Kick-off: palletizing robot arm, 8 kg

Small packing plants still stack cartons by hand at the end of the line. We will build them a floor-mounted palletizing robot arm. Expect 300 a year, at a middle price. Processes and suppliers are open.

What it must do:
- Carry 8 kg, gripper included, with up to 0.2 kg m2 about the tool's vertical axis.
- Reach at least 1,300 mm from the base's turning axis to the tool's axis. At 1,000 mm out, the tool face must work from floor level up to 850 mm.
- Keep the load level within 1 degree everywhere.
- Turn at the base through at least 300 degrees, at 250 degrees a second. The two arm joints run at 195 degrees a second. The tool turns at least 270 degrees each way, at 370 degrees a second.
- Repeat a position within 0.2 mm.
- Hold its pose when power fails, and know its position when power returns.

What it must fit:
- Floor: four M16 anchors on a 310 mm square.
- Tool: ISO 9409-1-40-4-M6.
- Our existing cabinet, which stands apart and holds the drives, the stop circuit and the supply. It feeds 200 V class servo motors and 24 V brakes, with 2.5 kW for the arm.
- The gripper needs compressed air through 6 mm tube and 24 V signals, both available near the tool.

Limits:
- Under 200 kg, and it must be possible to hoist it into place.
- Dusty indoor halls, no washdown.
- Cables, motors and wearing parts are changed on site by the plant's own fitter.

**Design reasoning**

I start with the load that has to stay level, because it decides the layout. A carton never needs to tilt, so the hand needs no tilting motion of its own. It only has to keep its attitude while the arm moves.

**Keeping the carton level**

One way is a driven tilt axis at the wrist. The tool axis sits 140 mm ahead of the wrist pivot, so that drive would hold (8 × 0.14 + 6 × 0.10) × 9.81 = 17 N m at rest, taking 6 kg for the wrist. That is already more than the 16 N m of the small reducer I want for turning the tool. It would put a fifth motor and a larger reducer at the far end of the arm.

I use two parallelograms instead. A rod beside the lower arm ties a rocker at the elbow to the turret, and a second rod ties the wrist to the rocker. The short sides match exactly: (-200, 76) at turret and rocker, (152, 75) at rocker and wrist. The geometry therefore adds no tilt. The rods also carry the moment of the 140 mm offset, so the shoulder drive sees the load only out to the wrist pivot.

The price is a dead point. The front pins lie 26 degrees above the level, and the rod loses its lever as the forearm rises toward that. At 10 degrees up, the lever is 169.5 × sin 16.3° = 47.5 mm, and I end the forearm's travel there. Downward it may go to 110 degrees below level.

**Lengths**

The shoulder stands 170 mm forward and 408 mm up. The lower arm is 560 mm and the forearm 580 mm. Stretched level, the reach is 170 + 560 + 580 + 140 = 1,450 mm. With the lower arm upright and the forearm 10 degrees up, the tool face is at 408 + 560 + 101 - 95 = 974 mm. At 850 mm high it still reaches 1,232 mm out, and at floor level 1,358 mm.

**Where the elbow motor goes**

I could keep the elbow motor on the turret and drive the forearm by a push rod. That takes 11.7 kg of motor and reducer off the elbow and saves 11.7 × 9.81 × 0.56 = 64 N m at the shoulder. But the elbow travels 158 degrees, from straight to folded, and a crank's dead points are 180 apart. At best 11 degrees remain at each end, where the lever is 19% of the crank. I put the motor on the elbow's own axis and pay the 64 N m.

**Torque, axis by axis**

With estimated masses of 30 kg for the lower arm, 15 for the forearm with its drive and 4 for rocker and rods, the shoulder holds (14 × 1.14 + 15 × 0.66 + 4 × 0.56 + 30 × 0.28) × 9.81 = 358 N m at full stretch. The size 40 cycloidal reducer is rated at 412 N m. The 1.5 kW motor gives 4.8 × 121 = 581 N m before losses, and its brake holds 8 × 121 = 968.

The elbow holds (14 × 0.58 + 15 × 0.10) × 9.81 = 94 N m. Its reducer is rated at 167, and its brake holds 4 × 121 = 484.

At the waist the question is inertia, about 48 kg m2 at full reach by estimate. The 700 N m peak brings that to 250 degrees a second in 4.36 × 48 / 700 = 0.3 s. The overturning moment is about 480 N m at rest, against 1,764 for the reducer's main bearings.

The tool axis has a 200 W motor on a 50 to 1 strain wave unit. At its rated 16 N m, 0.2 kg m2 reaches full speed in 0.08 s.

**The cables decide the waist**

A motor on the waist's axis would block the shortest way for the cables. I take a hollow cycloidal reducer and set the motor 105 mm to the side, driving a centre gear of 104 teeth with a pinion of 36. A steel sleeve keeps the harness out of the grease. From the base's floor to the gland on the riser tube it has 0.47 m in which to twist 170 degrees each way.

From there it runs in closed sleeves through the hollow lower arm and forearm, with a loop at each joint on the side away from the rods. The glands are split and the covers slotted, so a fitter can change the harness whole; its motor plugs go on after it is drawn in. The air tube and a screened tool cable follow it to a bracket on the wrist.

**Castings and other pieces**

At 300 a year, sand casting suits the large pieces, most of them hollow. The base is cast iron; turret, rod post and lower arm are ductile iron; forearm, rocker and wrist are A356, because they ride at the end of the arm. Most sides are drafted 1.1 to 1.5 degrees, and machined faces get 2.5 mm of stock.

The lower arm is a cored box with 7 mm walls. If its smallest section, about 125 × 65 mm at the window near the elbow, took the whole 1,029 N m shoulder peak, the stress would be about 15 MPa. Stiffness and casting set the wall, not strength. One core forms its inside, held through the windows and cable hatches that the arm needs anyway.

Pins, shafts and caps are turned, and covers are laser-cut. The gears are hobbed and case-hardened, with bores ground true to the teeth. Their flanks stay as hardened, so each waist gear's teeth are thinned 0.09 mm to allow for distortion. That costs 0.18 / 78 / 32.5 × 1,450 = 0.10 mm of play at full reach.

Rocker and wrist each turn on two 32005 taper roller bearings, preloaded through a ground spacer. The levelling rods are 14 mm bar with opposite threads, so turning a rod trims the level in place.

The tool face needs an adapter. The strain wave unit has six M5 threads on a 27 mm circle, and their heads would break into the standard's 25 mm recess. The adapter sinks them behind the flange.

**Stops**

The waist stop is a steel block keyed into the base, with a 10 mm pad on each flank. At full speed and reach the arm carries ½ × 48 × 4.36² = about 460 J. This stop cannot absorb that undamaged. It catches a slow overrun; after a fast one, pads and perhaps the block are changed. It must still hold the arm at full speed with 8 kg, and that need is missed. Before release dampers with a longer stroke must replace the pads: their stroke and force are to be worked out, and block, screws and striker sized for that force. That may cost some of the 40 degrees of travel to spare. The shoulder has two buffers on the lower arm. At full speed and stretch one would meet about ½ × 28 × 3.40² = 160 J, a mean of 10 kN even over all its 16 mm. That is missed too: larger buffers, with lugs to suit, must be sized before release. A horn on the rocker meets two bushes on the forearm 2 degrees past each end of its travel, well before the dead point. With the lower arm level, the elbow's 412 N m peak then puts 412 / 0.076 = 5.4 kN on the rear rod, which would buckle at about 12.5 kN. What a hit at full speed adds is to be worked out.

**Assembly and service**

The waist reducer, sleeve and turret are joined first and lowered onto the base. Then come the waist motor, rod post and stop, the shoulder reducer and the lower arm. Forearm, rocker, wrist and rods follow. The harness is laid once the connector box is on; clips and glands close round it, and the covers follow. The waist reducer's lower screws and the base's cover go in from below, so all this is done before the arm is bolted to the floor. The connector panel is wired with slack before it is screwed on. Two lithium cells behind a lid back up the encoders, each with its own fuse and diode, so they can be changed one at a time.

**Check against the brief**

- Payload 8 kg: met at rest at full stretch, 358 of 412 N m by estimated masses. Heating over a real cycle is to be tested.
- Tool inertia: met, as above.
- Reach: met, 1,450 mm. Height band at 1,000 mm: met, with the tool face able to rise to about 960 mm there.
- Level within 1 degree: to be tested. I expect about 0.3 degrees of give with 8 kg at the forearm's upper limit. A pin hole 0.1 mm out could add 0.12 degrees there, so these holes still need a tolerance.
- Travel: met at the tool, 360 degrees each way. The base has 340 with the present pads; that the dampers leave it 300 is to be checked. The tool axis has no hard stop; the controller ends its travel.
- Speeds: met by ratio. The motors turn at 3,912, 3,932, 3,932 and 3,083 rpm, against 5,000 allowed.
- Repeatability 0.2 mm: to be tested. The waist gears' play takes half of it if a point is approached from both sides. The shoulder's gears could add 0.12 / 22.5 / 40 × 1,140 = 0.15 mm in height and the elbow's 0.08 mm, together more than the limit, though the arm's weight normally holds them to one side. The controller must therefore bring the tool to each point from the same direction.
- Power failure: met, with a brake on every motor and battery-backed turn counters.
- Floor and tool patterns, air and signals: met, with four 18 mm holes on the 310 mm square, four M6 on a 40 mm circle, and a 6 mm air union and a 24 V socket on the wrist.
- Supply: the 200 V class is met. The motors' ratings add up to 3.7 kW, and the waist alone peaks at 700 × 4.36 = 3,050 W, so I have the controller cap the drives' total draw at 2.5 kW. What that costs in time is to be tested on a full cycle. Whether the cabinet's drives give peaks of up to 18 A and read these encoders is still to be asked.
- Mass: met. I budget 160 kg, and the estimated links add up to about 172, of 200 allowed. Four M10 eyes take the hoist, each good for 170 kg at 45 degrees; that the folded arm's centre of mass lies between them is to be worked out.
- Dust: to be tested. Waist, shoulder, elbow, rocker and wrist pivots have lip seals. Open ball ends on the rods would let dust in, and so would an open output at the tool reducer. I therefore buy the rod eyes with a lip seal on each side, and the tool reducer with one at its output, whose friction is to be checked.
- Site service: met for cells, stop pads, stop bushes and the waist and tool motors, but missed for the shoulder and elbow motors. The arm must be propped before either comes off, because the brake goes with it. A forgotten prop drops the arm on the fitter, so before release both joints need a lock pin that bears their peaks of 1,029 and 412 N m, in case it is left in. The pose in which each pin enters, its bosses in the castings and its way past the harness loops are to be worked out. A plate over each motor's screws must call for the pin, or for a sling where a stuck brake keeps the pin out. Changing the harness on site is to be tested: with the base bolted down, its lowest clip is reached only through the 116 × 70 mm window behind the connector panel, some 65 mm in. How the fitter changes rod eyes, bearings and seals is to be worked out: with a rod off, the hand tips.
- Price: not costed.

Four changes that I call for above are not yet in the model: it still has the waist stop's pads with the present block, screws and striker and the shoulder's present buffers, and it lacks the lock pins with their plates and the tolerance on the rods' pin holes.

design.py (build123d, millimetres) builds the pieces and their assembly, and ends with product, the parts list, where each made piece names the folder of its shop programs. Its other words: bodies: what moves as one, the first standing still; joins: how the copies of a body hold; joints: a tree, each at 0 in the pose drawn; loops: pins that close a linkage; couples: gears, screws, belts and cables; order: each copy with the way it comes from, and how far; show: about six seconds of the product at work; stands: false if it is held, hung or bolted down; mounted: what a wall, door or bench holds; planet: wheels on a carrier; carries: the load of its use; yearly: how many are made in a year; spec: the ratings, loads, sizes and flows of such a product; drives: what moves each axis; tools: tool points with their payload; unit: two parts of one bought reducer or screw; harnesses: wires and cables with their ends, holds and runs, cut to length; tolerances: datums, sizes and fits that matter, by piece. Part 1 of 4:

FILE: design.py
"""Four-axis palletizing robot, 8 kg: waist, shoulder, elbow and flange are driven, and two parallelograms keep the wrist level."""

import math
from functools import cache
from typing import NamedTuple

from build123d import *


class Hub(NamedTuple):
    """A circle that an outline wraps round."""
    x: float
    y: float
    r: float


class Holes(NamedTuple):
    """Holes along z: their centres, their diameter or thread, the level of the mouth and that at which the full size ends."""
    at: tuple
    d: float
    top: float
    end: float
    through: bool = False


class Notch(NamedTuple):
    """A zero mark across a rim: its direction, where it begins and ends, the levels of the rim and of its floor."""
    angle: float
    radii: tuple
    top: float
    end: float
    about: tuple = (0, 0)


class Gear(NamedTuple):
    module: float
    teeth: int
    width: float
    shift: float = 0
    backlash: float = 0.06


class Clip(NamedTuple):
    """A rubber-lined P-clip, DIN 3016: what it holds, band, band with lining, screw, and from the screw to the middle."""
    d: float
    width: float
    ring: float
    screw: int
    reach: float


class Gland(NamedTuple):
    """A split cable gland with an EN 60423 thread, closed on its bundle."""
    d: int
    thread: float
    height: float
    bundle: float
    elbow: float = 0  # degrees


class Motor(NamedTuple):
    """An AC servo motor with brake and encoder."""
    frame: float
    length: float
    flange: float
    notch: float  # the screws' channels begin this far from the middle
    cap_d: float
    cap: float
    pilot: float
    circle: float
    screw: int
    shaft: float
    shaft_end: float
    end_screw: int
    rotor: float


class Cycloid(NamedTuple):
    """A cycloidal reducer; lengths are from the face of the flange that seats."""
    flange_d: float
    flange: float
    pilot_d: float
    pilot: float
    carrier_d: float
    output: float
    circle: float
    screws: int
    screw: int


def polar(radius, angle, about=(0, 0)):
    return (about[0] + radius * math.cos(math.radians(angle)), about[1] + radius * math.sin(math.radians(angle)))


def ring(circle, count, start=0, about=(0, 0)):
    return tuple(polar(circle / 2, start + 360 * k / count, about) for k in range(count))


def grid(length, width, about=(0, 0)):
    return tuple((about[0] + i * length / 2, about[1] + j * width / 2) for i, j in ((-1, -1), (1, -1), (1, 1), (-1, 1)))


def side(point, angle=0):
    """A frame in the plane of the arm: x along the link, z toward the side that carries the rods."""
    return Pos(point[0], 0, point[1]) * Rot(90, 0, 0) * Rot(0, 0, angle)


# ---- Shop standards
CENTRE = ((0, 0),)
FLIP = Rot(180, 0, 0)
DRAFT = 1.5
STOCK = 2.5  # left on cast faces that are machined
LEAD = 0.6  # lead-in chamfers
EDGE_BREAK = 0.4  # taken off the castings' machined edges before they are painted; drawn square
FIT = 0.03  # comes off a spigot
PITCH = {3: 0.5, 4: 0.7, 5: 0.8, 6: 1, 8: 1.25, 10: 1.5, 12: 1.75, 14: 2, 20: 1.5, 25: 1.5, 40: 1.5}
CLEAR = {3: 3.4, 4: 4.5, 5: 5.5, 6: 6.6, 8: 9, 10: 11, 12: 13.5}
RUN_OUT = 2.5  # pitches drilled under a blind thread
PLUG_PITCH, PLUG_LENGTH = 1, 8  # grease plugs, DIN 906 M10x1
CORD, GROOVE_DEPTH, GROOVE_WIDTH = 2, 1.55, 2.7  # O-rings
RING_STRETCH = 1.02  # of those that sit on a pilot
SEAL_LEAD, SEAL_SLOPE = 1, 30
NOTCH_WIDTH, NOTCH = 6, 3  # zero marks: a gauge key enters both notches of a joint at its zero only
GASKET, GASKET_FITTED = 2, 1.6

# ---- Axes and pose
SHOULDER_AT = (170, 408)
ARM_LENGTH, FOREARM_LENGTH, HAND_REACH = 560, 580, 140
ARM_ANGLE, FOREARM_ANGLE = 119.5, 3  # above the level, forward
REAR_PIN, FRONT_PIN = (-200, 76), (152, 75)  # the short sides of the two parallelograms
REAR_ROD_PLANE, FRONT_ROD_PLANE = 216, 97
ELBOW_AT = polar(ARM_LENGTH, ARM_ANGLE, SHOULDER_AT)
WRIST_AT = polar(FOREARM_LENGTH, FOREARM_ANGLE, ELBOW_AT)
SHOULDER, ARM = side(SHOULDER_AT), side(SHOULDER_AT, ARM_ANGLE)
ROCKER, HEAD, FOREARM = side(ELBOW_AT), side(ELBOW_AT, ARM_ANGLE), side(ELBOW_AT, FOREARM_ANGLE)
WRIST, POST = side(WRIST_AT), SHOULDER * Pos(REAR_PIN)
UPRIGHT = Rot(-90, 0, 0)  # turns z of such a frame upward
HAND_IN_WRIST = Pos(HAND_REACH, 0) * UPRIGHT
HAND = WRIST * HAND_IN_WRIST
ELBOW_END, WRIST_END = ((ARM_LENGTH, 0),), ((FOREARM_LENGTH, 0),)

# ---- Drives
WAIST_MOTOR = Motor(130, 145, 14, 41, 114, 38, 110, 145, 8, 22, 36, 8, 66)  # frame and face
ARM_MOTOR = Motor(148, 158, 14, 44, 114, 38, 130, 165, 10, 22, 36, 5, 76)  # face IEC 60072 FF165
ELBOW_MOTOR = ARM_MOTOR._replace(length=134)
HAND_MOTOR = Motor(60, 90, 7, 19, 54, 22, 50, 70, 4, 11, 28, 4, 28)
MOTOR_SPIGOT, SHAFT_SHOULDER = 3.5, 5
KEYS = {22: (6, 22, 3.5, 2.8), 11: (4, 14, 2.5, 1.8)}  # DIN 6885 by shaft: width, length, depth in the shaft and in the hub
KEY_MIDDLE = 19
POWER_SOCKET = (22, 20, 24)  # beside the middle, from the rear end, standing out
WAIST_REDUCER = Cycloid(222, 22, 182, 12, 144, 58, 204, 12, 8)
SHOULDER_REDUCER = Cycloid(190, 24, 158, 14, 136, 67, 175, 16, 8)
ELBOW_REDUCER = Cycloid(145, 20, 122, 12, 113, 56, 135, 16, 6)
CARRIER_NOSE, CARRIER_RING, CRANK_UNDER = 8, 3.5, 13  # from the output face: the case's end, the O-ring, the crank gears' back
WAIST_RATIO, CYCLOID_PINS, HAND_RATIO = 32.5, 40, 50
WAIST_PINION, CENTRE_GEAR = Gear(1.5, 36, 16, backlash=0.09), Gear(1.5, 104, 14, backlash=0.09)
INPUT_PINION, CRANK_GEAR = Gear(1.25, 12, 12, 0.4), Gear(1.25, 36, 10, -0.4)
WAIST_CENTRES = WAIST_PINION.module * (WAIST_PINION.teeth + CENTRE_GEAR.teeth) / 2
CRANK_RADIUS, CRANK_ANGLES = INPUT_PINION.module * (INPUT_PINION.teeth + CRANK_GEAR.teeth) / 2, (0, 120, 240)
CRANK_D, ECCENTRIC_D = 16, 38
PINION_HUB_D, PINION_HUB, PINION_NECK_D, PINION_RAMP, PINION_LENGTH = 35, 43, 12.5, 6, 120
PINION_BORE, PINION_RELIEF_D, PINION_RELIEF = 33, 28.4, 4
WAIST_PINION_LENGTH, BONDED_SEAL = 33, (5.7, 9, 1)
GEAR_BORE, GEAR_HOLES = 70, Holes(ring(84, 6), CLEAR[6], CENTRE_GEAR.width, 0, True)
SLEEVE_D, SLEEVE_BORE, SLEEVE_LENGTH, SLEEVE_FLANGE_D, SLEEVE_FLANGE = 50, 43, 136, 76, 5
SLEEVE_HOLES = Holes(ring(66, 4, 45), CLEAR[4], -SLEEVE_FLANGE, 0, True)
WAVE_FLANGE_D, WAVE_FLANGE, WAVE_D, WAVE_PILOT, WAVE_OUTPUT, WAVE_HUB = 79, 5, 62, 26, 15, 12  # strain wave unit, size 17

# ---- Base
FOOT, FOOT_PAD, FOOT_UNDER, FOOT_TOP = 370, 100, 7, 22
DRUM_R, DRUM_WALL, DRUM_TOP = 182, 8, 230
DECK_UNDER, DECK_TOP, CARRIER_LEVEL = 114, 125, 130
NECK_FACE, NECK_WIDTH, NECK_TOP = 195, 156, 195
NECK_WINDOW = (116, 70, 66)  # wide, high, level of its middle
STOP_LUG_END, STOP_LUG_WIDTH, STOP_LUG_ROOT, STOP_LUG_UNDER = 240, 56, 124, 199
REAR = Location(Plane((0, 0, 0), x_dir=(0, -1, 0), z_dir=(-1, 0, 0)))  # seen from behind: y up, z rearward
ANCHOR_HOLES = Holes(grid(310, 310), 18, FOOT_TOP, 0, True)  # for M16
ANCHOR_SEATS = Holes(ANCHOR_HOLES.at, 34, FOOT_TOP, FOOT_TOP - 2)
FLOOR_DOWELS = Holes(((165, -115), (165, 115)), 10, 0, FOOT_TOP, True)
JACK_TAPS = Holes(grid(240, 336), 8, 0, FOOT_TOP, True)  # for levelling screws
CARRIER_SEAT = Holes(CENTRE, WAIST_REDUCER.carrier_d, CARRIER_LEVEL + 5, CARRIER_LEVEL)
DECK_SEAT = Holes(CENTRE, 146, DECK_UNDER - 2 - STOCK, DECK_UNDER - 2)
DECK_BORE = Holes(CENTRE, 84, CARRIER_LEVEL, DECK_SEAT.end, True)
CARRIER_HOLES = Holes(ring(118, 9), CLEAR[10], CARRIER_LEVEL, DECK_SEAT.end, True)
BASE_MOUTH_D, BASE_COVER_D = 296, 330
BASE_COVER_SEAT = Holes(CENTRE, BASE_COVER_D + 4, 0, FOOT_UNDER + 2)
BASE_COVER_TAPS = Holes(ring(314, 6), 5, BASE_COVER_SEAT.end, FOOT_TOP, True)
BASE_CLIP_TAP = Holes(((-128, 18),), 6, 76, 88)
BOX_TAPS = Holes(grid(134, 64, (0, 65)), 5, NECK_FACE, NECK_FACE - 12)
BASE_EARTH_TAP = BOX_TAPS._replace(at=((-68, 62),))
# The waist's stop is keyed in a slot. Its pads take a slow overrun; a fast one crushes them, metal then bears, and they are changed.
STOP_BLOCK, STOP_BLOCK_AT, STOP_PAD = (44, 20, 30), -214, (28, 19, 10)
STOP_SLOT_WIDTH, STOP_LEVEL = STOP_BLOCK[1] + 0.1, DRUM_TOP - 10
STOP_SLOT_END = STOP_BLOCK_AT + STOP_BLOCK[0] / 2 + 8
STOP_BLOCK_HOLES = Holes(((-11, 0), (11, 0)), CLEAR[10], STOP_BLOCK[2], 0, True)
STOP_BLOCK_SEATS = Holes(STOP_BLOCK_HOLES.at, 17, STOP_BLOCK[2], 19)
STOP_TAPS = Holes(tuple((x + STOP_BLOCK_AT, y) for x, y in STOP_BLOCK_HOLES.at), 10, STOP_LEVEL, STOP_LUG_UNDER, True)
DRAIN_AT, DRAIN_LEVEL, DRAIN_PITCH, DRAIN_LENGTH = (-10.5, 60), 122, 1.5, 10  # the waist's old grease leaves under the reducer
DRAIN_SEAT = Holes((DRAIN_AT,), 14, CARRIER_LEVEL, CARRIER_LEVEL - GROOVE_DEPTH)
DRAIN_WELL = Holes((DRAIN_AT,), 8, CARRIER_LEVEL, DRAIN_LEVEL)
BESIDE = side((0, 0))
DRAIN_FACE = Holes(((DRAIN_AT[0], DRAIN_LEVEL),), 20, -DRUM_R, 3.5 - DRUM_R)
DRAIN_PLUG = Holes(DRAIN_FACE.at, 12, DRAIN_FACE.end, DRAIN_FACE.end + 14)  # DIN 906 M12x1.5
DRAIN_WAY = DRAIN_PLUG._replace(d=DRAIN_PLUG.d - DRAIN_PITCH, end=3 - DRAIN_AT[1])
BASE_NOTCH = Notch(90, (DRUM_R - 14, DRUM_R), DRUM_TOP, DRUM_TOP - NOTCH)

# ---- Connector box
SHEET, PLATE = 2, 4  # each is bent round its own thickness
BOX_WIDTH, BOX_HEIGHT, BOX_DEPTH, BOX_CORNER, BOX_LEVEL = 250, 182, 70, 10, 104
BOX_WALL, BOX_FLOOR, BOX_PARTING, BOX_PAD, EARTH_NOTCH = 6, 7, 8.5, (176, 160, 10), (18, 28)
BOX = REAR * Pos(0, BOX_LEVEL, NECK_FACE)
BOX_HOLES = Holes(tuple((x, y - BOX_LEVEL) for x, y in BOX_TAPS.at), CLEAR[5], BOX_FLOOR, 0, True)
RIM_TAPS = Holes((*grid(BOX_WIDTH - 16, BOX_HEIGHT - 16), *ring(BOX_WIDTH - 16, 2)), 4, BOX_DEPTH, BOX_DEPTH - 12)
PANEL = BOX * Pos(0, 0, BOX_DEPTH + GASKET_FITTED)
LID, LID_WINDOW, LID_AT, LID_HOLE_D = (196, 82, 8), (168, 54, 6), (0, 36), 5
LID_HOLES = grid(LID[0] - 16, LID[1] - 16)
BATTERY_LID = PANEL * Pos(*LID_AT, PLATE + GASKET_FITTED)
CELL_TAPS = Holes(ring(140, 2, 180, LID_AT), 5, BOX_FLOOR, 0, True)
BOARD, BOARD_AT, STANDOFF = (84, 40, 1.6), (0, 54), 25
BOARD_HOLES = Holes(grid(BOARD[0] - 10, BOARD[1] - 10), 3.2, BOARD[2], 0, True)
BOARD_TAPS = Holes(tuple((x, y + BOARD_AT[1]) for x, y in BOARD_HOLES.at), 3, BOX_FLOOR, 0, True)
EARTH_BAR, EARTH_BAR_AT, EARTH_WAYS, EARTH_PITCH = (86, 8, 12), (0, 22), 8, 8
EARTH_BAR_HOLES = Holes(ring(EARTH_BAR[0] - 10, 2), CLEAR[4], EARTH_BAR[2], 0, True)
EARTH_BAR_TAPS = Holes(tuple((x, y + EARTH_BAR_AT[1]) for x, y in EARTH_BAR_HOLES.at), 4, BOX_FLOOR, 0, True)
SOCKET_FLANGE, SOCKET_BODY, SOCKET_CUT, SOCKET_HOLES = (93, 43, 4), (73, 43, 28), (65, 35), (83, 32)  # heavy-duty housing, size 10 B
SOCKETS_AT, AIR_INLET_AT, EARTH_AT = ((-60, -38), (60, -38)), (0, -40), (-24, -70)
SOCKET_INSERT, MODULE = 12, 14.6
SIGNAL_PINS = {str(k + 1): (7 * (k // 6 - 3), 4.6 * (k % 6 - 2.5)) for k in range(42)}
POWER_PINS = {  # A and B: 1 to 3 bear 40 A, 4 to 7 bear 10 A; C: 16 A; the frame's two earth contacts make first and break last
    **{f"{module}{k + 1}": (x - 2.5, 10 * (k - 1)) for module, x in (("A", -MODULE), ("B", 0)) for k in range(3)},
    **{f"{module}{k + 4}": (x + 4, 7 * (k - 1.5)) for module, x in (("A", -MODULE), ("B", 0)) for k in range(4)},
    **{f"C{k + 1}": (MODULE + 7 * (k // 3 - 0.5), 10 * (k % 3 - 1)) for k in range(6)},
    "PE1": (24, 8), "PE2": (-24, -8),
}
PANEL_TAPS = Holes((*[hole for at in SOCKETS_AT for hole in grid(*SOCKET_HOLES, at)], *[(x, y + LID_AT[1]) for x, y in LID_HOLES], EARTH_AT), 4, PLATE, 0, True)
EARTH_LUG = 1.6  # a ring terminal and its toothed washer
BULKHEAD_D, BULKHEAD, AIR_TUBE_D = 12, 13, 6
STANDOFF_THREAD = 6
STANDOFF_TAP = Holes(CENTRE, 3, STANDOFF, STANDOFF - STANDOFF_THREAD)
CELL_D, CELL_LENGTH = 14.5, 50  # IEC 60086 size AA

# ---- Turret
DISC_R, DISC_UNDER, TURRET_PARTING, DISC_TOP, DISC_RIM = 185, 232, 255, 266, 9
PAD_LEVEL, TUB_TOP, TUB_R, TUB_WALL = 268, 322, 90, 8
TUB_REAR, TUB_FAR, TUB_COVER = -192, 12, (64, 102)
CASE_LEVEL = CARRIER_LEVEL + WAIST_REDUCER.output
WAIST_MOTOR_ANGLE = 120
WAIST_MOTOR_AT = polar(WAIST_CENTRES, WAIST_MOTOR_ANGLE)
WAIST_DRIVE = Pos(*WAIST_MOTOR_AT, PAD_LEVEL) * Rot(0, 0, WAIST_MOTOR_ANGLE + 180) * FLIP
GEAR_LEVEL = PAD_LEVEL - SHAFT_SHOULDER - WAIST_PINION_LENGTH + 1
INPUT_TAPS = Holes(GEAR_HOLES.at, 6, CASE_LEVEL - GEAR_LEVEL, CASE_LEVEL - GEAR_LEVEL + 14)
WAIST_BOSS_R = 114
MOTOR_BOSS_END, POST_BOSS_END = 241, 242  # under the disc, round the screws
FEED_RIB, FEED_RIB_AT, FEED_RIB_END = (44, 24, 4), 48, 243  # from the pinion's boss to the motor's outer screws
WAIST_PILOT = Holes(CENTRE, WAIST_REDUCER.pilot_d, CASE_LEVEL, CASE_LEVEL + WAIST_REDUCER.pilot + 1)
GEAR_ROOM_R, GEAR_ROOM_TOP = 88, 254
WAIST_CASE_TAPS = Holes(ring(WAIST_REDUCER.circle, WAIST_REDUCER.screws), 8, CASE_LEVEL, CASE_LEVEL + 16)
WAIST_SEAL_SEAT = Holes(CENTRE, 72, GEAR_ROOM_TOP, GEAR_ROOM_TOP + 8.5)
SLEEVE_WAY = Holes(CENTRE, 54, WAIST_SEAL_SEAT.end, PAD_LEVEL, True)
WAIST_MOTOR_PILOT = Holes((WAIST_MOTOR_AT,), WAIST_MOTOR.pilot, PAD_LEVEL, PAD_LEVEL - 4.5)
PINION_POCKET = Holes((WAIST_MOTOR_AT,), 62, WAIST_MOTOR_PILOT.end, 215)
WAIST_MOTOR_TAPS = Holes(ring(WAIST_MOTOR.circle, 4, WAIST_MOTOR_ANGLE + 45, WAIST_MOTOR_AT), 8, PAD_LEVEL, PAD_LEVEL - 13)
WAIST_PLUG = Holes((polar(58, -60),), 10, DISC_TOP, GEAR_ROOM_TOP, True)  # fresh grease goes in here
TURRET_NOTCH = Notch(BASE_NOTCH.angle, (DISC_R - DISC_RIM - 2, DISC_R + 2), DISC_UNDER, DISC_UNDER + NOTCH)
STRIKER_END, STRIKER_WIDTH = 221, 22
# The harness twists along the waist's axis from the base's floor to the riser's gland: 170 degrees each way over 0.47 m
RISER_D, RISER_BORE, RISER_LENGTH, RISER_FOOT, RISER_PAD = 45, 38, 225, (96, 64, 16), PAD_LEVEL - 0.5
RISER_TURN = Rot(0, 0, WAIST_MOTOR_ANGLE - 90)
RISER_TAPS = Holes(grid(80, 28), 5, RISER_PAD, RISER_PAD - 7.5)
RISER_THREAD = Holes(CENTRE, 40, RISER_LENGTH, RISER_LENGTH - 14)
# It is hoisted by all four eyes in the transport pose: waist 0, shoulder 40 back, elbow folded, no tool.
EYE_TAPS = Holes(((-114, -124), (50, -124), (-152, 56), (78, 140)), 10, 274, TURRET_PARTING, True)
EYE_BOLT = 17
TUB_COVER_AT = (TUB_REAR + TUB_COVER[0] / 2, (TUB_FAR - TUB_R) / 2)
TUB_COVER_HOLES = grid(46, 84)
TUB_TAPS = Holes(tuple((x + TUB_COVER_AT[0], y + TUB_COVER_AT[1]) for x, y in TUB_COVER_HOLES), 4, TUB_TOP, TUB_TOP - 10)
TUB_FEEDER_R, TUB_FEEDER_AT = 11, (TUB_REAR + 12, TUB_FAR - 12)  # fills the corner that stands on the rim, and feeds it as it freezes
TUB_PORT = Holes(((-160 - SHOULDER_AT[0], 294 - SHOULDER_AT[1]),), 24, TUB_R, TUB_R - TUB_WALL - 4, True)
HOUSING_R, HOUSING_NEAR, HOUSING_FAR, HOUSING_PARTING, HOUSING_WEB = 108, 33, -50, -10, -32
SHOULDER_RECESS = Holes(CENTRE, SHOULDER_REDUCER.flange_d + 4, HOUSING_NEAR, 10)
SHOULDER_PILOT = Holes(CENTRE, SHOULDER_REDUCER.pilot_d, SHOULDER_RECESS.end, SHOULDER_RECESS.end - SHOULDER_REDUCER.pilot - 1)
SHOULDER_CASE_TAPS = Holes(ring(SHOULDER_REDUCER.circle, SHOULDER_REDUCER.screws), 8, SHOULDER_RECESS.end, SHOULDER_RECESS.end - 19)
SHOULDER_PLUG = Holes(((SHOULDER_AT[0], 20),), 10, SHOULDER_AT[1] + HOUSING_R + 1, SHOULDER_AT[1] + HOUSING_R - 11)
SHOULDER_GREASE_WAY = SHOULDER_PLUG._replace(d=5, end=SHOULDER_PLUG.top - 38)
SHOULDER_STOPS = (-42, 171)  # the faces that the arm's buffers meet
HOUSING_NOTCH = Notch(6.5 * 360 / SHOULDER_REDUCER.screws, (HOUSING_R - 13, HOUSING_R + 2), HOUSING_NEAR, HOUSING_NEAR - NOTCH)


def motor_seat(face, web):
    """Pilot, seal seat, shaft hole and tapped holes for a shoulder or elbow motor."""
    return (Holes(CENTRE, ARM_MOTOR.pilot, face, face + 5), Holes(CENTRE, 52, face + 5, face + 12.5), Holes(CENTRE, 40, face + 12.5, web, True),
            Holes(ring(ARM_MOTOR.circle, 4, 45), 10, face, face + 19))


SHOULDER_MOTOR_SEAT = motor_seat(HOUSING_FAR, HOUSING_WEB)

# ---- Rod post, from its pin
POST_FOOT, POST_MIDDLE, POST_NEAR, POST_FACE = (100, 18, 56), 124, 152, 170
POST_UNDER = PAD_LEVEL - SHOULDER_AT[1] - REAR_PIN[1]
POST_HEAD_R, POST_FLAT, POST_FLAT_ANGLE, PIP_AT, PIP_TOP = 20.5, 18.5, 44, -9, 33  # flat and pip stay clear of the arm until its buffer is squeezed solid
POST_HOLES = Holes(grid(76, 32, (0, -POST_MIDDLE)), CLEAR[8], POST_UNDER, POST_UNDER + POST_FOOT[1] + 2, True)
POST_SEATS = Holes(POST_HOLES.at, 17, POST_HOLES.end, POST_UNDER + POST_FOOT[1])
POST_DOWELS = Holes(((-38, -POST_MIDDLE), (38, -POST_MIDDLE)), 6, POST_UNDER, POST_UNDER + 10)
POST_X = SHOULDER_AT[0] + REAR_PIN[0]
POST_TAPS = Holes(tuple((x + POST_X, y) for x, y in POST_HOLES.at), 8, PAD_LEVEL, PAD_LEVEL - 15)
TURRET_DOWELS = Holes(tuple((x + POST_X, y) for x, y in POST_DOWELS.at), 6, PAD_LEVEL, PAD_LEVEL - 8)
TIE_BRACKET, TIE_BRACKET_AT = (56, 30, 19), (-18, POST_UNDER + 21)
TIE_SCREWS, TIE_HOLES = ((7, -8), (7, 8)), Holes(grid(20, 17, (35, 0)), CLEAR[4], PLATE, 0, True)
TIE_TAPS = Holes(tuple((x + TIE_BRACKET_AT[0], y + TIE_BRACKET_AT[1]) for x, y in TIE_SCREWS), 4, POST_FACE + 1, POST_FACE - 9)

# ---- Lower arm
HUB_R, HEAD_R, ARM_WALL = 92, 71, 7
ARM_WAIST = ((140, 72.5, 300), (500, 62.5, 120))  # along, half width, radius of the blend
ARM_CROWN = ((650, 124), (125, 151, 400), (-100, 114))  # along, level of the outer face, radius of the blend
HUB_FACE, HEAD_FACE, ARM_INNER, ARM_PARTING, ARM_PANEL_FLOOR = 44, 42, 66, 80, 133
HUB_WINDOW = (Hub(0, 0, 72), (122, -25, 14), (122, 25, 14))
HEAD_WINDOW = (Hub(ARM_LENGTH, 0, 56), (470, 22, 14), (470, -22, 14))
ARM_PANEL = ((154, -44, 26), (446, -36, 26), (446, 36, 26), (154, 44, 26))
ARM_PADS = ((146, 48, 150), (456, 39, 136))  # along, to both sides, level
SHOULDER_OUTPUT = SHOULDER_RECESS.end + SHOULDER_REDUCER.output
HUB_BORE = Holes(CENTRE, SHOULDER_REDUCER.pilot_d + 5, HUB_FACE, SHOULDER_OUTPUT - CARRIER_NOSE + 1)
HUB_PILOT = Holes(CENTRE, SHOULDER_REDUCER.carrier_d, HUB_BORE.end, SHOULDER_OUTPUT)
HUB_FLOOR = Holes(CENTRE, 138, 98 + STOCK, 98)
HUB_SMALL = Holes(tuple(polar(58, a + 60 + b) for a in CRANK_ANGLES for b in (-22.5, -7.5, 7.5, 22.5)), CLEAR[8], HUB_FLOOR.end, SHOULDER_OUTPUT, True)
HUB_SMALL_SEATS = Holes(HUB_SMALL.at, 14, HUB_FLOOR.end, HUB_FLOOR.end - 7)
HUB_LARGE = Holes(ring(82, 3, 60), CLEAR[12], HUB_FLOOR.end, SHOULDER_OUTPUT, True)
HUB_PLUG = Holes((polar(44, -120),), 10, HUB_FLOOR.end, SHOULDER_OUTPUT, True)
HUB_SPARE_SEATS = Holes((polar(78, -10), polar(78, 10)), 12, HUB_FLOOR.top, HUB_FLOOR.end)
HUB_SPARE_TAPS = Holes(HUB_SPARE_SEATS.at, 5, HUB_FLOOR.end, HUB_FLOOR.end - 12)  # for the clamp of a user's hose
DOG_RADII, DOG_ANGLE, DOG_FACE = (112, 137), 32.5, 10
DOG_WEB, DOG_WEB_END = (34, 36, 4), 52  # through it the hub feeds the dog as it freezes
ELBOW_SEAT = 13
ELBOW_OUTPUT = ELBOW_SEAT + ELBOW_REDUCER.output
HEAD_BORE = Holes(ELBOW_END, ELBOW_REDUCER.pilot_d + 4, HEAD_FACE, ELBOW_OUTPUT - CARRIER_NOSE + 1)
HEAD_PILOT = Holes(ELBOW_END, ELBOW_REDUCER.carrier_d, HEAD_BORE.end, ELBOW_OUTPUT)
HEAD_FLOOR = Holes(ELBOW_END, 109, 87 + STOCK, 87)
ELBOW_SCREWS = tuple(polar(47, a + 60 + b) for a in CRANK_ANGLES for b in (-18, 0, 18))
HEAD_HOLES = Holes(tuple((x + ARM_LENGTH, y) for x, y in ELBOW_SCREWS), CLEAR[8], HEAD_FLOOR.end, ELBOW_OUTPUT, True)
HEAD_WELL = Holes(((ARM_LENGTH - 24, -38),), 6, ELBOW_OUTPUT, 78)  # the elbow's old grease leaves by the head's front flank
HEAD_PLUG_FACE = Holes(((HEAD_WELL.at[0][0], -HEAD_WELL.end),), 18, -HEAD_R, 4.5 - HEAD_R)
HEAD_PLUG = Holes(HEAD_PLUG_FACE.at, 10, HEAD_PLUG_FACE.end, HEAD_PLUG_FACE.end + 11)
HEAD_GREASE_WAY = HEAD_PLUG._replace(d=HEAD_WELL.d - 1, end=HEAD_WELL.at[0][1])
SCREW_ROOMS = (Holes(CENTRE, 24, SHOULDER_OUTPUT, SHOULDER_OUTPUT + 6), Holes(ELBOW_END, 24, ELBOW_OUTPUT, ELBOW_OUTPUT + 6))
SHAFT_CIRCLE = 54
SHAFT_PILOT = Holes(ELBOW_END, 30, HEAD_FLOOR.end, HEAD_FLOOR.end - 5)
SHAFT_TAPS = Holes(ring(SHAFT_CIRCLE, 6, 30, ELBOW_END[0]), 6, HEAD_FLOOR.end, HEAD_FLOOR.end - 12)
ELBOW_LUG_RADII, ELBOW_LUG_ANGLES = (66, 106), (177.5, 203)
ARM_NOTCHES = (Notch(HOUSING_NOTCH.angle - 90, (HUB_R - 13, HUB_R + 2), HUB_FACE, HUB_FACE + NOTCH), Notch(0, (HEAD_R - 10, HEAD_R + 2), HEAD_FACE, HEAD_FACE + NOTCH, ELBOW_END[0]))
ARM_HATCHES, ARM_HATCH, ARM_COVER, ARM_COVER_FACE = ((208, 0), (375, 0)), (76, 56), (106, 86), ARM_INNER - 2
ARM_COVER_HOLES, ARM_GLAND_AT = grid(88, 68), (0, 10)
ARM_SEAT_BACK = ARM_COVER_FACE + 6  # the covers' seats are cored from behind, so that they freeze with the wall
ARM_COVER_TAPS = Holes(tuple((x + u, y + v) for u, v in ARM_HATCHES for x, y in ARM_COVER_HOLES), 4, ARM_COVER_FACE, ARM_SEAT_BACK, True)
ARM_EARTH_TAP = Holes(((ARM_HATCHES[0][0] - 20, 10),), 5, 112, 124)  # under the lower hatch

# ---- Forearm
ROOT_R, TIP_R, FOREARM_HALF, FOREARM_WALL = 82, 35, 27, 6
ROOT_NEAR, ROOT_FAR, ROOT_WEB, TIP_FACE = 40, -58, -40, 30
FOREARM_OUTLINE = (Hub(0, 0, ROOT_R), (125, -28, 250), (320, -8, 1000), Hub(FOREARM_LENGTH, 0, TIP_R), (350, 63, 2500))
FOREARM_FLARE = ((50, -50, 120), (150, -FOREARM_HALF, 160))  # the far face swells toward the motor
FOREARM_PANEL = ((120, -12, 5), (205, 14, 300), (345, 19, 6), (345, 34, 6), (240, 49, 500), (128, 50, 18))
FOREARM_PADS = ((163, 85), (462, 55))  # along, top
PAD_SIZE = (30, 26)
ELBOW_RECESS = Holes(CENTRE, ELBOW_REDUCER.flange_d + 3, ROOT_NEAR, ELBOW_SEAT)
ELBOW_PILOT = Holes(CENTRE, ELBOW_REDUCER.pilot_d, ELBOW_SEAT, ELBOW_SEAT - ELBOW_REDUCER.pilot - 1)
ELBOW_CASE_TAPS = Holes(ring(ELBOW_REDUCER.circle, ELBOW_REDUCER.screws), 6, ELBOW_SEAT, ELBOW_SEAT - 17)
ELBOW_MOTOR_SEAT = motor_seat(ROOT_FAR, ROOT_WEB)
ELBOW_NIPPLE = Holes(((14, 14),), 10, ROOT_R + 2, ROOT_R - 10)
ELBOW_GREASE_WAY = ELBOW_NIPPLE._replace(d=5, end=ELBOW_NIPPLE.top - 32)
PAD_TAPS = tuple(Holes(((x - 8, 0), (x + 8, 0)), 4, top, top - 6) for x, top in FOREARM_PADS)  # for a user's valve
STOP_CIRCLE = 94
STOP_PIN_HOLES = Holes((polar(STOP_CIRCLE, 10.5), polar(STOP_CIRCLE, 168)), 12, ROOT_NEAR, ROOT_NEAR - 35)
ROOT_NOTCH = Notch(90, (ROOT_R - 10, ROOT_R + 2), ROOT_NEAR, ROOT_NEAR - NOTCH)
FOREARM_HATCHES, FOREARM_HATCH, FOREARM_COVER, FOREARM_COVER_FACE = ((232, 25), (440, 17)), (64, 30), (92, 48), -FOREARM_HALF
FOREARM_COVER_HOLES = grid(78, 34)
FOREARM_COVER_TAPS = Holes(tuple((x + u, y + v) for u, v in FOREARM_HATCHES for x, y in FOREARM_COVER_HOLES), 4, FOREARM_COVER_FACE, FOREARM_WALL - FOREARM_HALF, True)

# ---- Pivots: each has two taper roller bearings 32005, back to back on a spacer
BEARING_BORE, BEARING_D, BEARING_WIDTH, CUP_WIDTH = 25, 47, 15, 11.5
ROLLERS, CUP_ANGLE, ROLLER_LEAN, ROLLER_APEX, ROLLER_MIDDLE = 19, 16, 14, 65.2, 74.4
SPACER, PRELOAD, SEAL_LAND_D, SHOULDER_BORE = 10, 0.04, 30, 41
CUP_SHOULDER = SPACER + PRELOAD
JOURNAL_D, CUP_SEAT_D = BEARING_BORE + 0.015, BEARING_D - 0.04  # m5, P7
BEARING_SPAN = SPACER / 2 + BEARING_WIDTH
WASHER_D, WASHER = 31, 4
TIP_SEATS = tuple(Holes(WRIST_END, CUP_SEAT_D, way * TIP_FACE, way * CUP_SHOULDER / 2) for way in (1, -1))
TIP_BORE = Holes(WRIST_END, SHOULDER_BORE, CUP_SHOULDER / 2, -CUP_SHOULDER / 2, True)

# ---- Rods and pins
ROD_D, ROD_THREAD, ROD_ENGAGED, ROD_CHAMFER, ROD_NUT = 14, 34, 20, 1.5, 7
EYE_D, EYE_WIDTH, BALL_D, BALL_WIDTH, EYE_SHANK, EYE_THREAD = 34, 13.5, 25.4, 19, 57, 25  # ISO 12240-4, series K, M14
ROD_END_TAP = Holes(CENTRE, ROD_D, -EYE_SHANK, EYE_THREAD - EYE_SHANK)
PIN_FLANGE_D, PIN_FLANGE, PIN_STEM_D, PIN_SPIGOT_D, PIN_SPIGOT, PIN_CIRCLE = 37, 5, 19, 16, 12, 28
PIN_REACH = REAR_ROD_PLANE - POST_FACE
PIN_HOLES = Holes(ring(PIN_CIRCLE, 6), CLEAR[4], PIN_FLANGE, 0, True)
LONG_PIN_HOLES = PIN_HOLES._replace(top=-PIN_FLANGE)
PIN_TAP, EYE_WASHER = 12, 1.6


def pin_seat(at, face):
    """Pilot hole and tapped holes for a rod pin."""
    return Holes((at,), PIN_SPIGOT_D, face, face - PIN_SPIGOT - 1), Holes(ring(PIN_CIRCLE, 6, 0, at), 4, face, face - 9)


POST_PIN_SEAT = pin_seat((0, 0), POST_FACE)

# ---- Rocker
ROCKER_BACK, ROCKER_PARTING, ROCKER_FRONT = 144, 154, 164
ROCKER_BOSS_R, ROCKER_BOSS, ROCKER_MIDDLE, ROCKER_TIP_R, ROCKER_TIP_FACE = 35, (120, 185), 150, 21, 166
ROCKER_OUTLINE = (Hub(0, 0, 33), (80, 30, 200), Hub(*FRONT_PIN, 19), (-25, 86, 1500), Hub(*REAR_PIN, 19), (-115, 43, 250))
ROCKER_POCKETS = (((-153, 79, 6), (-153, 62, 6), (-104, 49, 150), (-46, 12, 5), (-32, 41, 40), (2, 70, 6)), ((4, 69, 6), (30, 43, 40), (42, 17, 4), (76, 45, 120), (121, 62, 6), (121, 77, 6)))
# A horn on the rocker's back meets the forearm's two bushes at 12 degrees above the level and 112 below:
# the front parallelogram would go dead at 26 above, and the forearm would strike the flange motor at 120 below
HORN_ANGLES, HORN_R, HORN_END, HORN_DRAFT = (37, 42), 18, ROOT_NEAR + 2, 4
HORN_AT = polar(STOP_CIRCLE, sum(HORN_ANGLES) / 2)
HORN_OUTLINE = tuple(Hub(*polar(STOP_CIRCLE, angle), HORN_R) for angle in HORN_ANGLES)
ROCKER_SEATS = (Holes(CENTRE, CUP_SEAT_D, ROCKER_BOSS[1], ROCKER_MIDDLE + CUP_SHOULDER / 2), Holes(CENTRE, CUP_SEAT_D, ROCKER_BOSS[0], ROCKER_MIDDLE - CUP_SHOULDER / 2))
ROCKER_BORE = Holes(CENTRE, SHOULDER_BORE, ROCKER_SEATS[0].end, ROCKER_SEATS[1].end, True)
ROCKER_PIN_SEAT = pin_seat(REAR_PIN, POST_FACE)
LONG_PIN_BORE = Holes((FRONT_PIN,), PIN_STEM_D, ROCKER_TIP_FACE, ROCKER_BACK - 2, True)
LONG_PIN_TAPS = pin_seat(FRONT_PIN, ROCKER_TIP_FACE)[1]
LONG_PIN_REACH = ROCKER_TIP_FACE - FRONT_ROD_PLANE
CAP_D, CAP, CAP_SPIGOT, CAP_DISH_D = 64, 4, 3, 38
CAP_TAPS = Holes(ring(56, 4), 3, ROCKER_BOSS[1], ROCKER_BOSS[1] - 8)
CAP_HOLES, CAP_PLUG = Holes(CAP_TAPS.at, CLEAR[3], CAP, 0, True), Holes(CENTRE, 10, CAP + 2, 1, True)
SHAFT_FLANGE_D, SHAFT_FLANGE, SHAFT_STEM_D, SHAFT_END = 68, 10, 40, ROCKER_MIDDLE + BEARING_SPAN - 0.5 - HEAD_FLOOR.end
SHAFT_HOLES, SHAFT_END_TAP = Holes(ring(SHAFT_CIRCLE, 6, 30), CLEAR[6], 0, SHAFT_FLANGE, True), Holes(CENTRE, 8, SHAFT_END, SHAFT_END - 18)

# ---- Wrist
CHEEK_INNER, CHEEK_OUTER, CHEEK_FACE, CHEEK_R, LUG_FACE = 33, 46, 55, 35, FRONT_ROD_PLANE - PIN_REACH
WRIST_UNDER, WRIST_DECK, WRIST_FRONT = -62, -20, 190
WRIST_WALL = (Hub(0, 0, CHEEK_R - 1), (62, WRIST_UNDER - STOCK - 2, 30), (WRIST_FRONT, WRIST_UNDER - STOCK - 2, 10), (WRIST_FRONT - 4, 96, 28), (134, 96, 18), (90, 24, 70))
WRIST_WINDOW = ((58, -6, 6), (98, -28, 20), (142, -28, 9), (149, 54, 5), (104, 11, 60))
WRIST_GAP = ((-50, -80), (20, -80), (70, -40, 30), (98, -18, 10), (98, 60), (-50, 60))
CHEEK_BORES = Holes(CENTRE, SEAL_LAND_D, CHEEK_FACE, -CHEEK_FACE, True)
WRIST_CAP_D, WRIST_CAP, WRIST_SHAFT_END, CAP_GAP = 68, 5, -40, 0.5
WRIST_SHAFT_TAPS = Holes(ring(59, 6), 4, CHEEK_FACE, CHEEK_FACE - 9)
WRIST_SHAFT_HOLES, WRIST_END_TAP = Holes(WRIST_SHAFT_TAPS.at, CLEAR[4], WRIST_CAP, 0, True), Holes(CENTRE, 8, WRIST_SHAFT_END - CHEEK_FACE, WRIST_SHAFT_END - CHEEK_FACE + 18)
WRIST_PIN_SEAT = pin_seat(FRONT_PIN, LUG_FACE)
WRIST_SPARE_TAPS = Holes(((42, -25), (33, -34)), 5, CHEEK_OUTER, CHEEK_INNER, True)  # for the mastering gauge
WRIST_MARK = Holes(((81, 20),), 4, CHEEK_OUTER, CHEEK_INNER, True)
WRIST_ZERO = Holes(((-50, 0),), 6, WRIST_UNDER, WRIST_UNDER + 8)  # a gauge bar pins the flange's own pin hole to it
WRIST_EARTH_SEAT = Holes(((100, -46),), 16, -CHEEK_OUTER, 1 - CHEEK_OUTER)
WRIST_EARTH_TAP = Holes(WRIST_EARTH_SEAT.at, 5, WRIST_EARTH_SEAT.end, WRIST_EARTH_SEAT.end + 12)
HAND_MOTOR_SEAT = (64, 63, 10)  # long, wide, corner
WAVE_SEAT = Holes(CENTRE, WAVE_D, WRIST_UNDER, WRIST_UNDER + WAVE_PILOT + 1)
HAND_MOTOR_PILOT = Holes(CENTRE, HAND_MOTOR.pilot, WAVE_SEAT.end, WRIST_DECK, True)
WAVE_TAPS = Holes(ring(71, 8, 22.5), 4, WRIST_UNDER, WRIST_UNDER + 9)
HAND_MOTOR_WAYS = Holes(ring(HAND_MOTOR.circle, 4, 45), 5, WRIST_UNDER, WRIST_DECK - 12)
HAND_MOTOR_TAPS = Holes(HAND_MOTOR_WAYS.at, 4, HAND_MOTOR_WAYS.end, WRIST_DECK, True)
SERVICE_BRACKET, SERVICE_AT = (45, 28, 55), (134, -46)
SERVICE_SCREWS, SERVICE_PORTS = ((20, 0), (37, 0)), (23, 43)
SERVICE_TAPS = Holes(tuple((x + SERVICE_AT[0], SERVICE_AT[1]) for x, _ in SERVICE_SCREWS), 4, -CHEEK_OUTER, -CHEEK_OUTER + 9.5)
SERVICE = WRIST * Pos(*SERVICE_AT, -CHEEK_OUTER) * FLIP

# ---- Tool flange, ISO 9409-1-40-4-M6; z = 0 is its face
FLANGE_D, FLANGE_LENGTH = 50, 10
FLANGE_RECESS = Holes(CENTRE, 25, 0, 6)
FLANGE_BORE = Holes(CENTRE, 14, FLANGE_LENGTH, FLANGE_RECESS.end, True)
FLANGE_TAPS = Holes(ring(40, 4, 45), 6, 0, FLANGE_LENGTH, True)
FLANGE_PIN = Holes(((20, 0),), 6, 0, FLANGE_LENGTH, True)
FLANGE_HOLES = Holes(tuple(polar(19, angle) for angle in (70, 110, 250, 290)), CLEAR[4], 0, FLANGE_LENGTH, True)
FLANGE_SEATS = Holes(FLANGE_HOLES.at, 8, 0, 4.5)
FLANGE_DOWEL = Holes(((-18, 0),), 4, FLANGE_LENGTH, FLANGE_LENGTH - 5.3)

# ---- Adapter between the flange and the strain wave unit; z = 0 lies on the flange
ADAPTER, FLANGE_PILOT_D, FLANGE_PILOT, ADAPTER_SPIGOT = 8, 44, 2, 3.5
OUTPUT_TAPS = Holes(ring(27, 6, 30), 5, -WAVE_OUTPUT, 10 - WAVE_OUTPUT)  # the output of a size 17 unit: six M5 on a circle of 27
ADAPTER_HOLES = Holes(OUTPUT_TAPS.at, CLEAR[5], 0, ADAPTER, True)
ADAPTER_SEATS = Holes(OUTPUT_TAPS.at, 9, 0, 5.2)
ADAPTER_TAPS = Holes(FLANGE_HOLES.at, 4, 0, ADAPTER, True)
ADAPTER_DOWEL = FLANGE_DOWEL._replace(top=0, end=5)

# ---- Buffers and cable holds
BUFFER_D, BUFFER, BUFFER_SEAT = 24, 16, 3
STOP_BUSH, STOP_BUSH_BORE, STOP_PIN_HEAD = 14, 11.5, (14, 2)  # the bush is stretched on its pin
DOG_BUFFERS = tuple(Rot(0, 0, way * DOG_ANGLE) * Pos(sum(DOG_RADII) / 2, 0, DOG_FACE + 13) * Rot(-90 * way, 0, 0) for way in (-1, 1))
BOSS_TAP = Holes(CENTRE, 6, 0, -15)
CLIP_TAP = Holes(CENTRE, 6, 0, -12)
TRUNK_CLIP, ARM_CLIP, WRIST_CLIP, CELL_CLIP, CLIP_LEGS = Clip(22, 15, 2.4, 6, 18.5), Clip(16, 15, 2.8, 6, 16.5), Clip(13, 15, 2.8, 6, 15.5), Clip(CELL_D, 12, 2, 5, 14), 2
RISER_GLAND, ARM_GLAND, FOREARM_GLAND = Gland(RISER_THREAD.d, 10, 30, 22, 30), Gland(25, 8, 27, 16.5), Gland(20, 7, 24, 13.5)
GLAND_HEX, RISER_GLAND_TURN = 6, 150
ELBOW_CLIP, ROOT_CLIP = (Rot(0, 0, angle) * Location(Plane((ROOT_R + 3, 0, ROOT_FAR + 20), x_dir=(0, 0, way), z_dir=(1, 0, 0))) for angle, way in ((170, -1), (98, 1)))  # on the forearm's root
WRIST_CLIP_TAP = Holes(((64, -22),), 6, -70, -58)


# ======== Features

def disc(radius, at=(0, 0)):
    return Face(Wire.make_circle(radius, Plane((*at, 0))))


def outline(*nodes):
    """A face round the nodes, anticlockwise: (x, y) is a corner, (x, y, r) a rounded one, and a Hub is wrapped."""
    spots, wraps = [Vector(*n[:2]) for n in nodes], [n.r if isinstance(n, Hub) else 0 for n in nodes]
    ways = []
    for k, spot in enumerate(spots):
        span = spots[k + 1 - len(nodes)] - spot
        ways.append(span.normalized().rotate(Axis.Z, math.degrees(math.asin((wraps[k] - wraps[k + 1 - len(nodes)]) / span.length))))
    turns = []
    for k, (node, spot) in enumerate(zip(nodes, spots)):
        before, after = ways[k - 1], ways[k]
        if wraps[k]:
            turns.append([spot + way.rotate(Axis.Z, -90) * wraps[k] for way in (before, after)])
        else:
            cut = node[2] * math.tan(math.radians(before.get_angle(after)) / 2) if len(node) > 2 else 0
            turns.append([spot - before * cut, spot + after * cut])
    edges = []
    for k, (start, end) in enumerate(turns):
        edges.append(Edge.make_line(turns[k - 1][1], start))
        if len(nodes[k]) > 2:
            edges.append(Edge.make_tangent_arc(start, ways[k - 1], end))
    return Face(Wire(edges))


def oblong(length, width, radius=0, at=(0, 0)):
    return outline(*[(*corner, radius) if radius else corner for corner in grid(length, width, at)])


def inset(face, by):
    return Face(face.outer_wire().offset_2d(-by))


def sector(radii, start, end, corner, about=(0, 0)):
    with BuildSketch() as band:
        Circle(radii[1])
        Circle(radii[0], mode=Mode.SUBTRACT)
        Polygon((0, 0), polar(2 * radii[1], start), polar(2 * radii[1], end), align=None, mode=Mode.INTERSECT)
        fillet(band.vertices(), corner)
    return Pos(about) * band.face()


def slab(face, low, parting, high, edges=(0, 0), angle=DRAFT):
    """A cast body: the face lies at the parting, and its sides are drafted from there to both ends, whose edges are rounded."""
    with BuildPart() as body:
        for level, radius in zip((low, high), edges):
            if level != parting:
                with BuildPart() as half:
                    extrude(Pos(0, 0, parting) * face, abs(level - parting), dir=(0, 0, math.copysign(1, level - parting)))
                    draft(half.faces().filter_by(Axis.Z, reverse=True), Plane((0, 0, parting), z_dir=(0, 0, level - parting)), angle)
                    if radius:
                        fillet(half.faces().sort_by(Axis.Z)[-(level > parting)].edges(), radius)
    return body.part


def boss(face, root, end, edge=0, angle=DRAFT):
    """A drafted boss or pocket from its root to its end."""
    return slab(face, min(root, end), root, max(root, end), (edge, edge), angle)


def blend_in(shapes, radius):
    """Adds to a casting, with a fillet where the two meet."""
    add(shapes)
    fillet(edges(Select.NEW), radius)


def prism(face, start, end):
    return Solid.extrude(Pos(0, 0, start) * face, (0, 0, end - start))


def chamfered(corners):
    """Corners (r, z) of a turned profile; (r, z, c) is chamfered by c."""
    points = []
    for k, corner in enumerate(corners):
        if len(corner) > 2 and corner[2]:
            for other in (corners[k - 1], corners[k + 1 - len(corners)]):
                share = corner[2] / math.dist(corner[:2], other[:2])
                points.append(tuple(a + (b - a) * share for a, b in zip(corner[:2], other)))
        else:
            points.append(corner[:2])
    return points


def section(*corners):
    """The half section of a turned piece, to be revolved about z."""
    return Face(Wire.make_polygon([(r, 0, z) for r, z in chamfered(corners)]))


def cut_holes(holes, corners, frame):
    """Takes a profile (r, depth) away at each centre."""
    way = math.copysign(1, holes.end - holes.top)
    tool = Solid.revolve(section(*[(r, holes.top + way * depth) for r, depth in corners]), 360, Axis.Z)
    add([frame * Pos(at) * tool for at in holes.at], mode=Mode.SUBTRACT)


def point(d):
    """The length of a drill's point."""
    return d / 2 / math.tan(math.radians(70))


def bore(holes, frame=Location(), lead=0, slope=45):
    """Flat-bottomed bores and spot faces; lead is the width of the chamfer at the mouth, and slope its angle to the axis."""
    r, depth, flare = holes.d / 2, abs(holes.end - holes.top) + holes.through / 2, math.tan(math.radians(slope))
    mouth = [(0, -0.2), (r + lead + 0.2 * flare, -0.2), (r, lead / flare)] if lead else [(0, -0.2), (r, -0.2)]
    cut_holes(holes, [*mouth, (r, depth), (0, depth)], frame)


def drill(holes, frame=Location()):
    r, depth = holes.d / 2, abs(holes.end - holes.top) + holes.through / 2
    cut_holes(holes, [(0, -0.2), (r, -0.2), (r, depth), (0, depth + point(holes.d))], frame)


def ream(holes, frame=Location()):
    """Dowel holes, with the drilled hole that goes on under the reamer."""
    r, depth = holes.d / 2, abs(holes.end - holes.top) + holes.through
    cut_holes(holes, [(0, -0.2), (r + 0.6, -0.2), (r, 0.4), (r, depth), (r - 0.1, depth), (r - 0.1, depth + 1), (0, depth + 1 + point(holes.d - 0.2))], frame)


def tap(holes, frame=Location(), pitch=None):
    """Tapped holes, with the core hole that goes on under a blind thread."""
    pitch = pitch or PITCH[holes.d]
    r, core, depth = holes.d / 2, holes.d - pitch, abs(holes.end - holes.top)
    under = [(r, depth + 0.5), (0, depth + 0.5)] if holes.through else [(r, depth), (core / 2, depth), (core / 2, depth + RUN_OUT * pitch), (0, depth + RUN_OUT * pitch + point(core))]
    cut_holes(holes, [(0, -0.2), (r, -0.2), *under], frame)


def face_off(face, level, way, frame=Location()):
    """Takes the stock off a cast face that looks up (1) or down (-1)."""
    add(frame * prism(face, level, level + way * 2 * STOCK), mode=Mode.SUBTRACT)


def seal_bore(pilot, frame=Location()):
    """A pilot that an O-ring is pushed into."""
    bore(pilot, frame, SEAL_LEAD, SEAL_SLOPE)


def cut_notch(notch, frame=Location()):
    inner, outer = notch.radii
    slot = prism(oblong(outer - inner, NOTCH_WIDTH, at=((inner + outer) / 2, 0)), notch.end, 2 * notch.top - notch.end)
    add(frame * Pos(notch.about) * Rot(0, 0, notch.angle) * slot, mode=Mode.SUBTRACT)


def cut_motor_seat(seat, frame=Location()):
    pilot, seal, way, taps = seat
    bore(pilot, frame, LEAD)
    bore(seal, frame, LEAD)
    bore(way, frame)
    tap(taps, frame)


def cut_pin_seat(seat):
    bore(seat[0], lead=LEAD)
    tap(seat[1])


def clip_boss(place):
    return place * Solid.revolve(section((0, 0), (9, 0), (14, -14), (0, -14)), 360, Axis.Z)


# ======== Castings

def drain_rib():
    """Carries the drain from the deck's collar to the drum's wall."""
    start, end = CARRIER_SEAT.d / 2 + 4, DRUM_R - DRUM_WALL + 2
    return oblong(22, end - start, at=(DRAIN_AT[0], (start + end) / 2))

@cache
def base_skin():
    with BuildPart() as skin:
        add(boss(oblong(FOOT, FOOT, 16), FOOT_TOP, -STOCK))
        for relief in (oblong(2 * FOOT, FOOT - 2 * FOOT_PAD), oblong(FOOT - 2 * FOOT_PAD, 2 * FOOT), disc(BASE_COVER_D / 2 - 2)):
            add(boss(relief, -STOCK - 1, FOOT_UNDER, 3, 10), mode=Mode.SUBTRACT)  # leaves four corner pads
        add(boss(disc(DRUM_R), FOOT_TOP, DRUM_TOP + STOCK, angle=1.1))
        neck = oblong(60, NECK_WIDTH + 4, 5, (-NECK_FACE - 4.5 + 30, 0))
        add(slab(neck, FOOT_UNDER + 4, FOOT_TOP, NECK_TOP, (0, 3), 1.1))
        lug = outline((-STOP_LUG_END, -STOP_LUG_WIDTH / 2, 5), (-160, -STOP_LUG_ROOT / 2), (-160, STOP_LUG_ROOT / 2), (-STOP_LUG_END, STOP_LUG_WIDTH / 2, 5))
        add(boss(lug, STOP_LUG_UNDER, DRUM_TOP + STOCK))
        seat, wall, top = CARRIER_SEAT.d / 2 + 10, DRUM_R - DRUM_WALL - 3, CARRIER_SEAT.top + STOCK
        revolve(Plane.XZ * outline((0, top), (seat, top), (seat + 1, DECK_TOP, 5), (wall - 2.5, DECK_TOP, 6), (wall, DRUM_TOP + 5), (0, DRUM_TOP + 5)), mode=Mode.SUBTRACT)
        add(boss(drain_rib(), DRAIN_LEVEL, DRAIN_LEVEL + 11, 4))
    return skin.part


@cache
def base_room():
    """The cable room under the deck, open to the floor and to the connector box"""
    with BuildPart() as room:
        add(slab(disc(DRUM_R - DRUM_WALL), FOOT_TOP, FOOT_TOP + 8, DECK_UNDER, (5, 6), 1.1))
        add(boss(disc(DECK_SEAT.d / 2 - 2), DECK_UNDER, DECK_SEAT.top, angle=20), mode=Mode.SUBTRACT)
        add(boss(oblong(70, 20, 9, (BASE_CLIP_TAP.at[0][0] - 25, BASE_CLIP_TAP.at[0][1])), DECK_UNDER + 1, BASE_CLIP_TAP.top), mode=Mode.SUBTRACT)
        add(boss(drain_rib(), DRAIN_LEVEL, DRAIN_LEVEL - 11, 2), mode=Mode.SUBTRACT)
        add(boss(disc(BASE_MOUTH_D / 2), FOOT_TOP, -30))
        add(REAR * prism(oblong(*NECK_WINDOW[:2], 12, (0, NECK_WINDOW[2])), 154, NECK_FACE + 20))
    return room.part


def make_base():
    with BuildPart() as base:
        add(base_skin())
        add(base_room(), mode=Mode.SUBTRACT)
        face_off(oblong(FOOT + 10, FOOT + 10), 0, -1)
        face_off(disc(STOP_LUG_END + 10), DRUM_TOP, 1)
        face_off(disc(CARRIER_SEAT.d / 2 + 15), CARRIER_SEAT.top, 1)
        add(prism(oblong(80, STOP_SLOT_WIDTH, 8, (STOP_SLOT_END - 40, 0)), STOP_LEVEL, DRUM_TOP + 1), mode=Mode.SUBTRACT)
        face_off(oblong(NECK_WIDTH + 20, STOP_LUG_UNDER - 1, at=(0, (STOP_LUG_UNDER - 1) / 2)), NECK_FACE, 1, REAR)
        bore(CARRIER_SEAT, lead=LEAD)
        for seat in (DECK_SEAT, DECK_BORE, BASE_COVER_SEAT, ANCHOR_SEATS, DRAIN_SEAT):
            bore(seat)
        for holes in (CARRIER_HOLES, ANCHOR_HOLES, DRAIN_WELL):
            drill(holes)
        ream(FLOOR_DOWELS)
        for taps in (JACK_TAPS, BASE_COVER_TAPS, BASE_CLIP_TAP, STOP_TAPS):
            tap(taps)
        for taps in (BOX_TAPS, BASE_EARTH_TAP):
            tap(taps, REAR)
        bore(DRAIN_FACE, BESIDE)
        tap(DRAIN_PLUG, BESIDE, DRAIN_PITCH)
        drill(DRAIN_WAY, BESIDE)
        cut_notch(BASE_NOTCH)
    return base.part


def box_outline():
    return oblong(BOX_WIDTH, BOX_HEIGHT, BOX_CORNER)


def box_mouth():
    """The inside of the rim, round the bosses of the panel's screws."""
    with BuildSketch() as mouth:
        Rectangle(BOX_WIDTH - 2 * BOX_WALL, BOX_HEIGHT - 2 * BOX_WALL)
        with Locations(*RIM_TAPS.at):
            Circle(7, mode=Mode.SUBTRACT)
        fillet(mouth.edges().filter_by(GeomType.LINE).vertices(), 4)
    return mouth.face()


def box_window():
    """The cables' window, notched round the base's earth screw."""
    edge, (deep, high), middle = -NECK_WINDOW[0] / 2, EARTH_NOTCH, BASE_EARTH_TAP.at[0][1] - NECK_WINDOW[2]
    notch = ((edge, middle + high / 2, 3), (edge - deep, middle + high / 2, 5), (edge - deep, middle - high / 2, 5), (edge, middle - high / 2, 3))
    return Pos(0, NECK_WINDOW[2] - BOX_LEVEL) * outline(*[(*at, 12) for at in grid(*NECK_WINDOW[:2])], *notch)


@cache
def box_casting():
    with BuildPart() as box:
        add(slab(box_outline(), -STOCK, BOX_PARTING, BOX_DEPTH + STOCK, angle=1.1))
        add(boss(box_mouth(), BOX_DEPTH + STOCK, BOX_PARTING, 2, 1.1), mode=Mode.SUBTRACT)
        add(boss(box_window(), -STOCK, BOX_PARTING), mode=Mode.SUBTRACT)
    return box.part


def make_connector_box():
    with BuildPart() as box:
        add(box_casting())
        face_off(inset(box_outline(), -2), 0, -1)
        face_off(inset(box_outline(), -2), BOX_DEPTH, 1)
        face_off(oblong(*BOX_PAD), BOX_FLOOR, 1)
        drill(BOX_HOLES)
        for taps in (RIM_TAPS, CELL_TAPS, BOARD_TAPS, EARTH_BAR_TAPS):
            tap(taps)
    return box.part
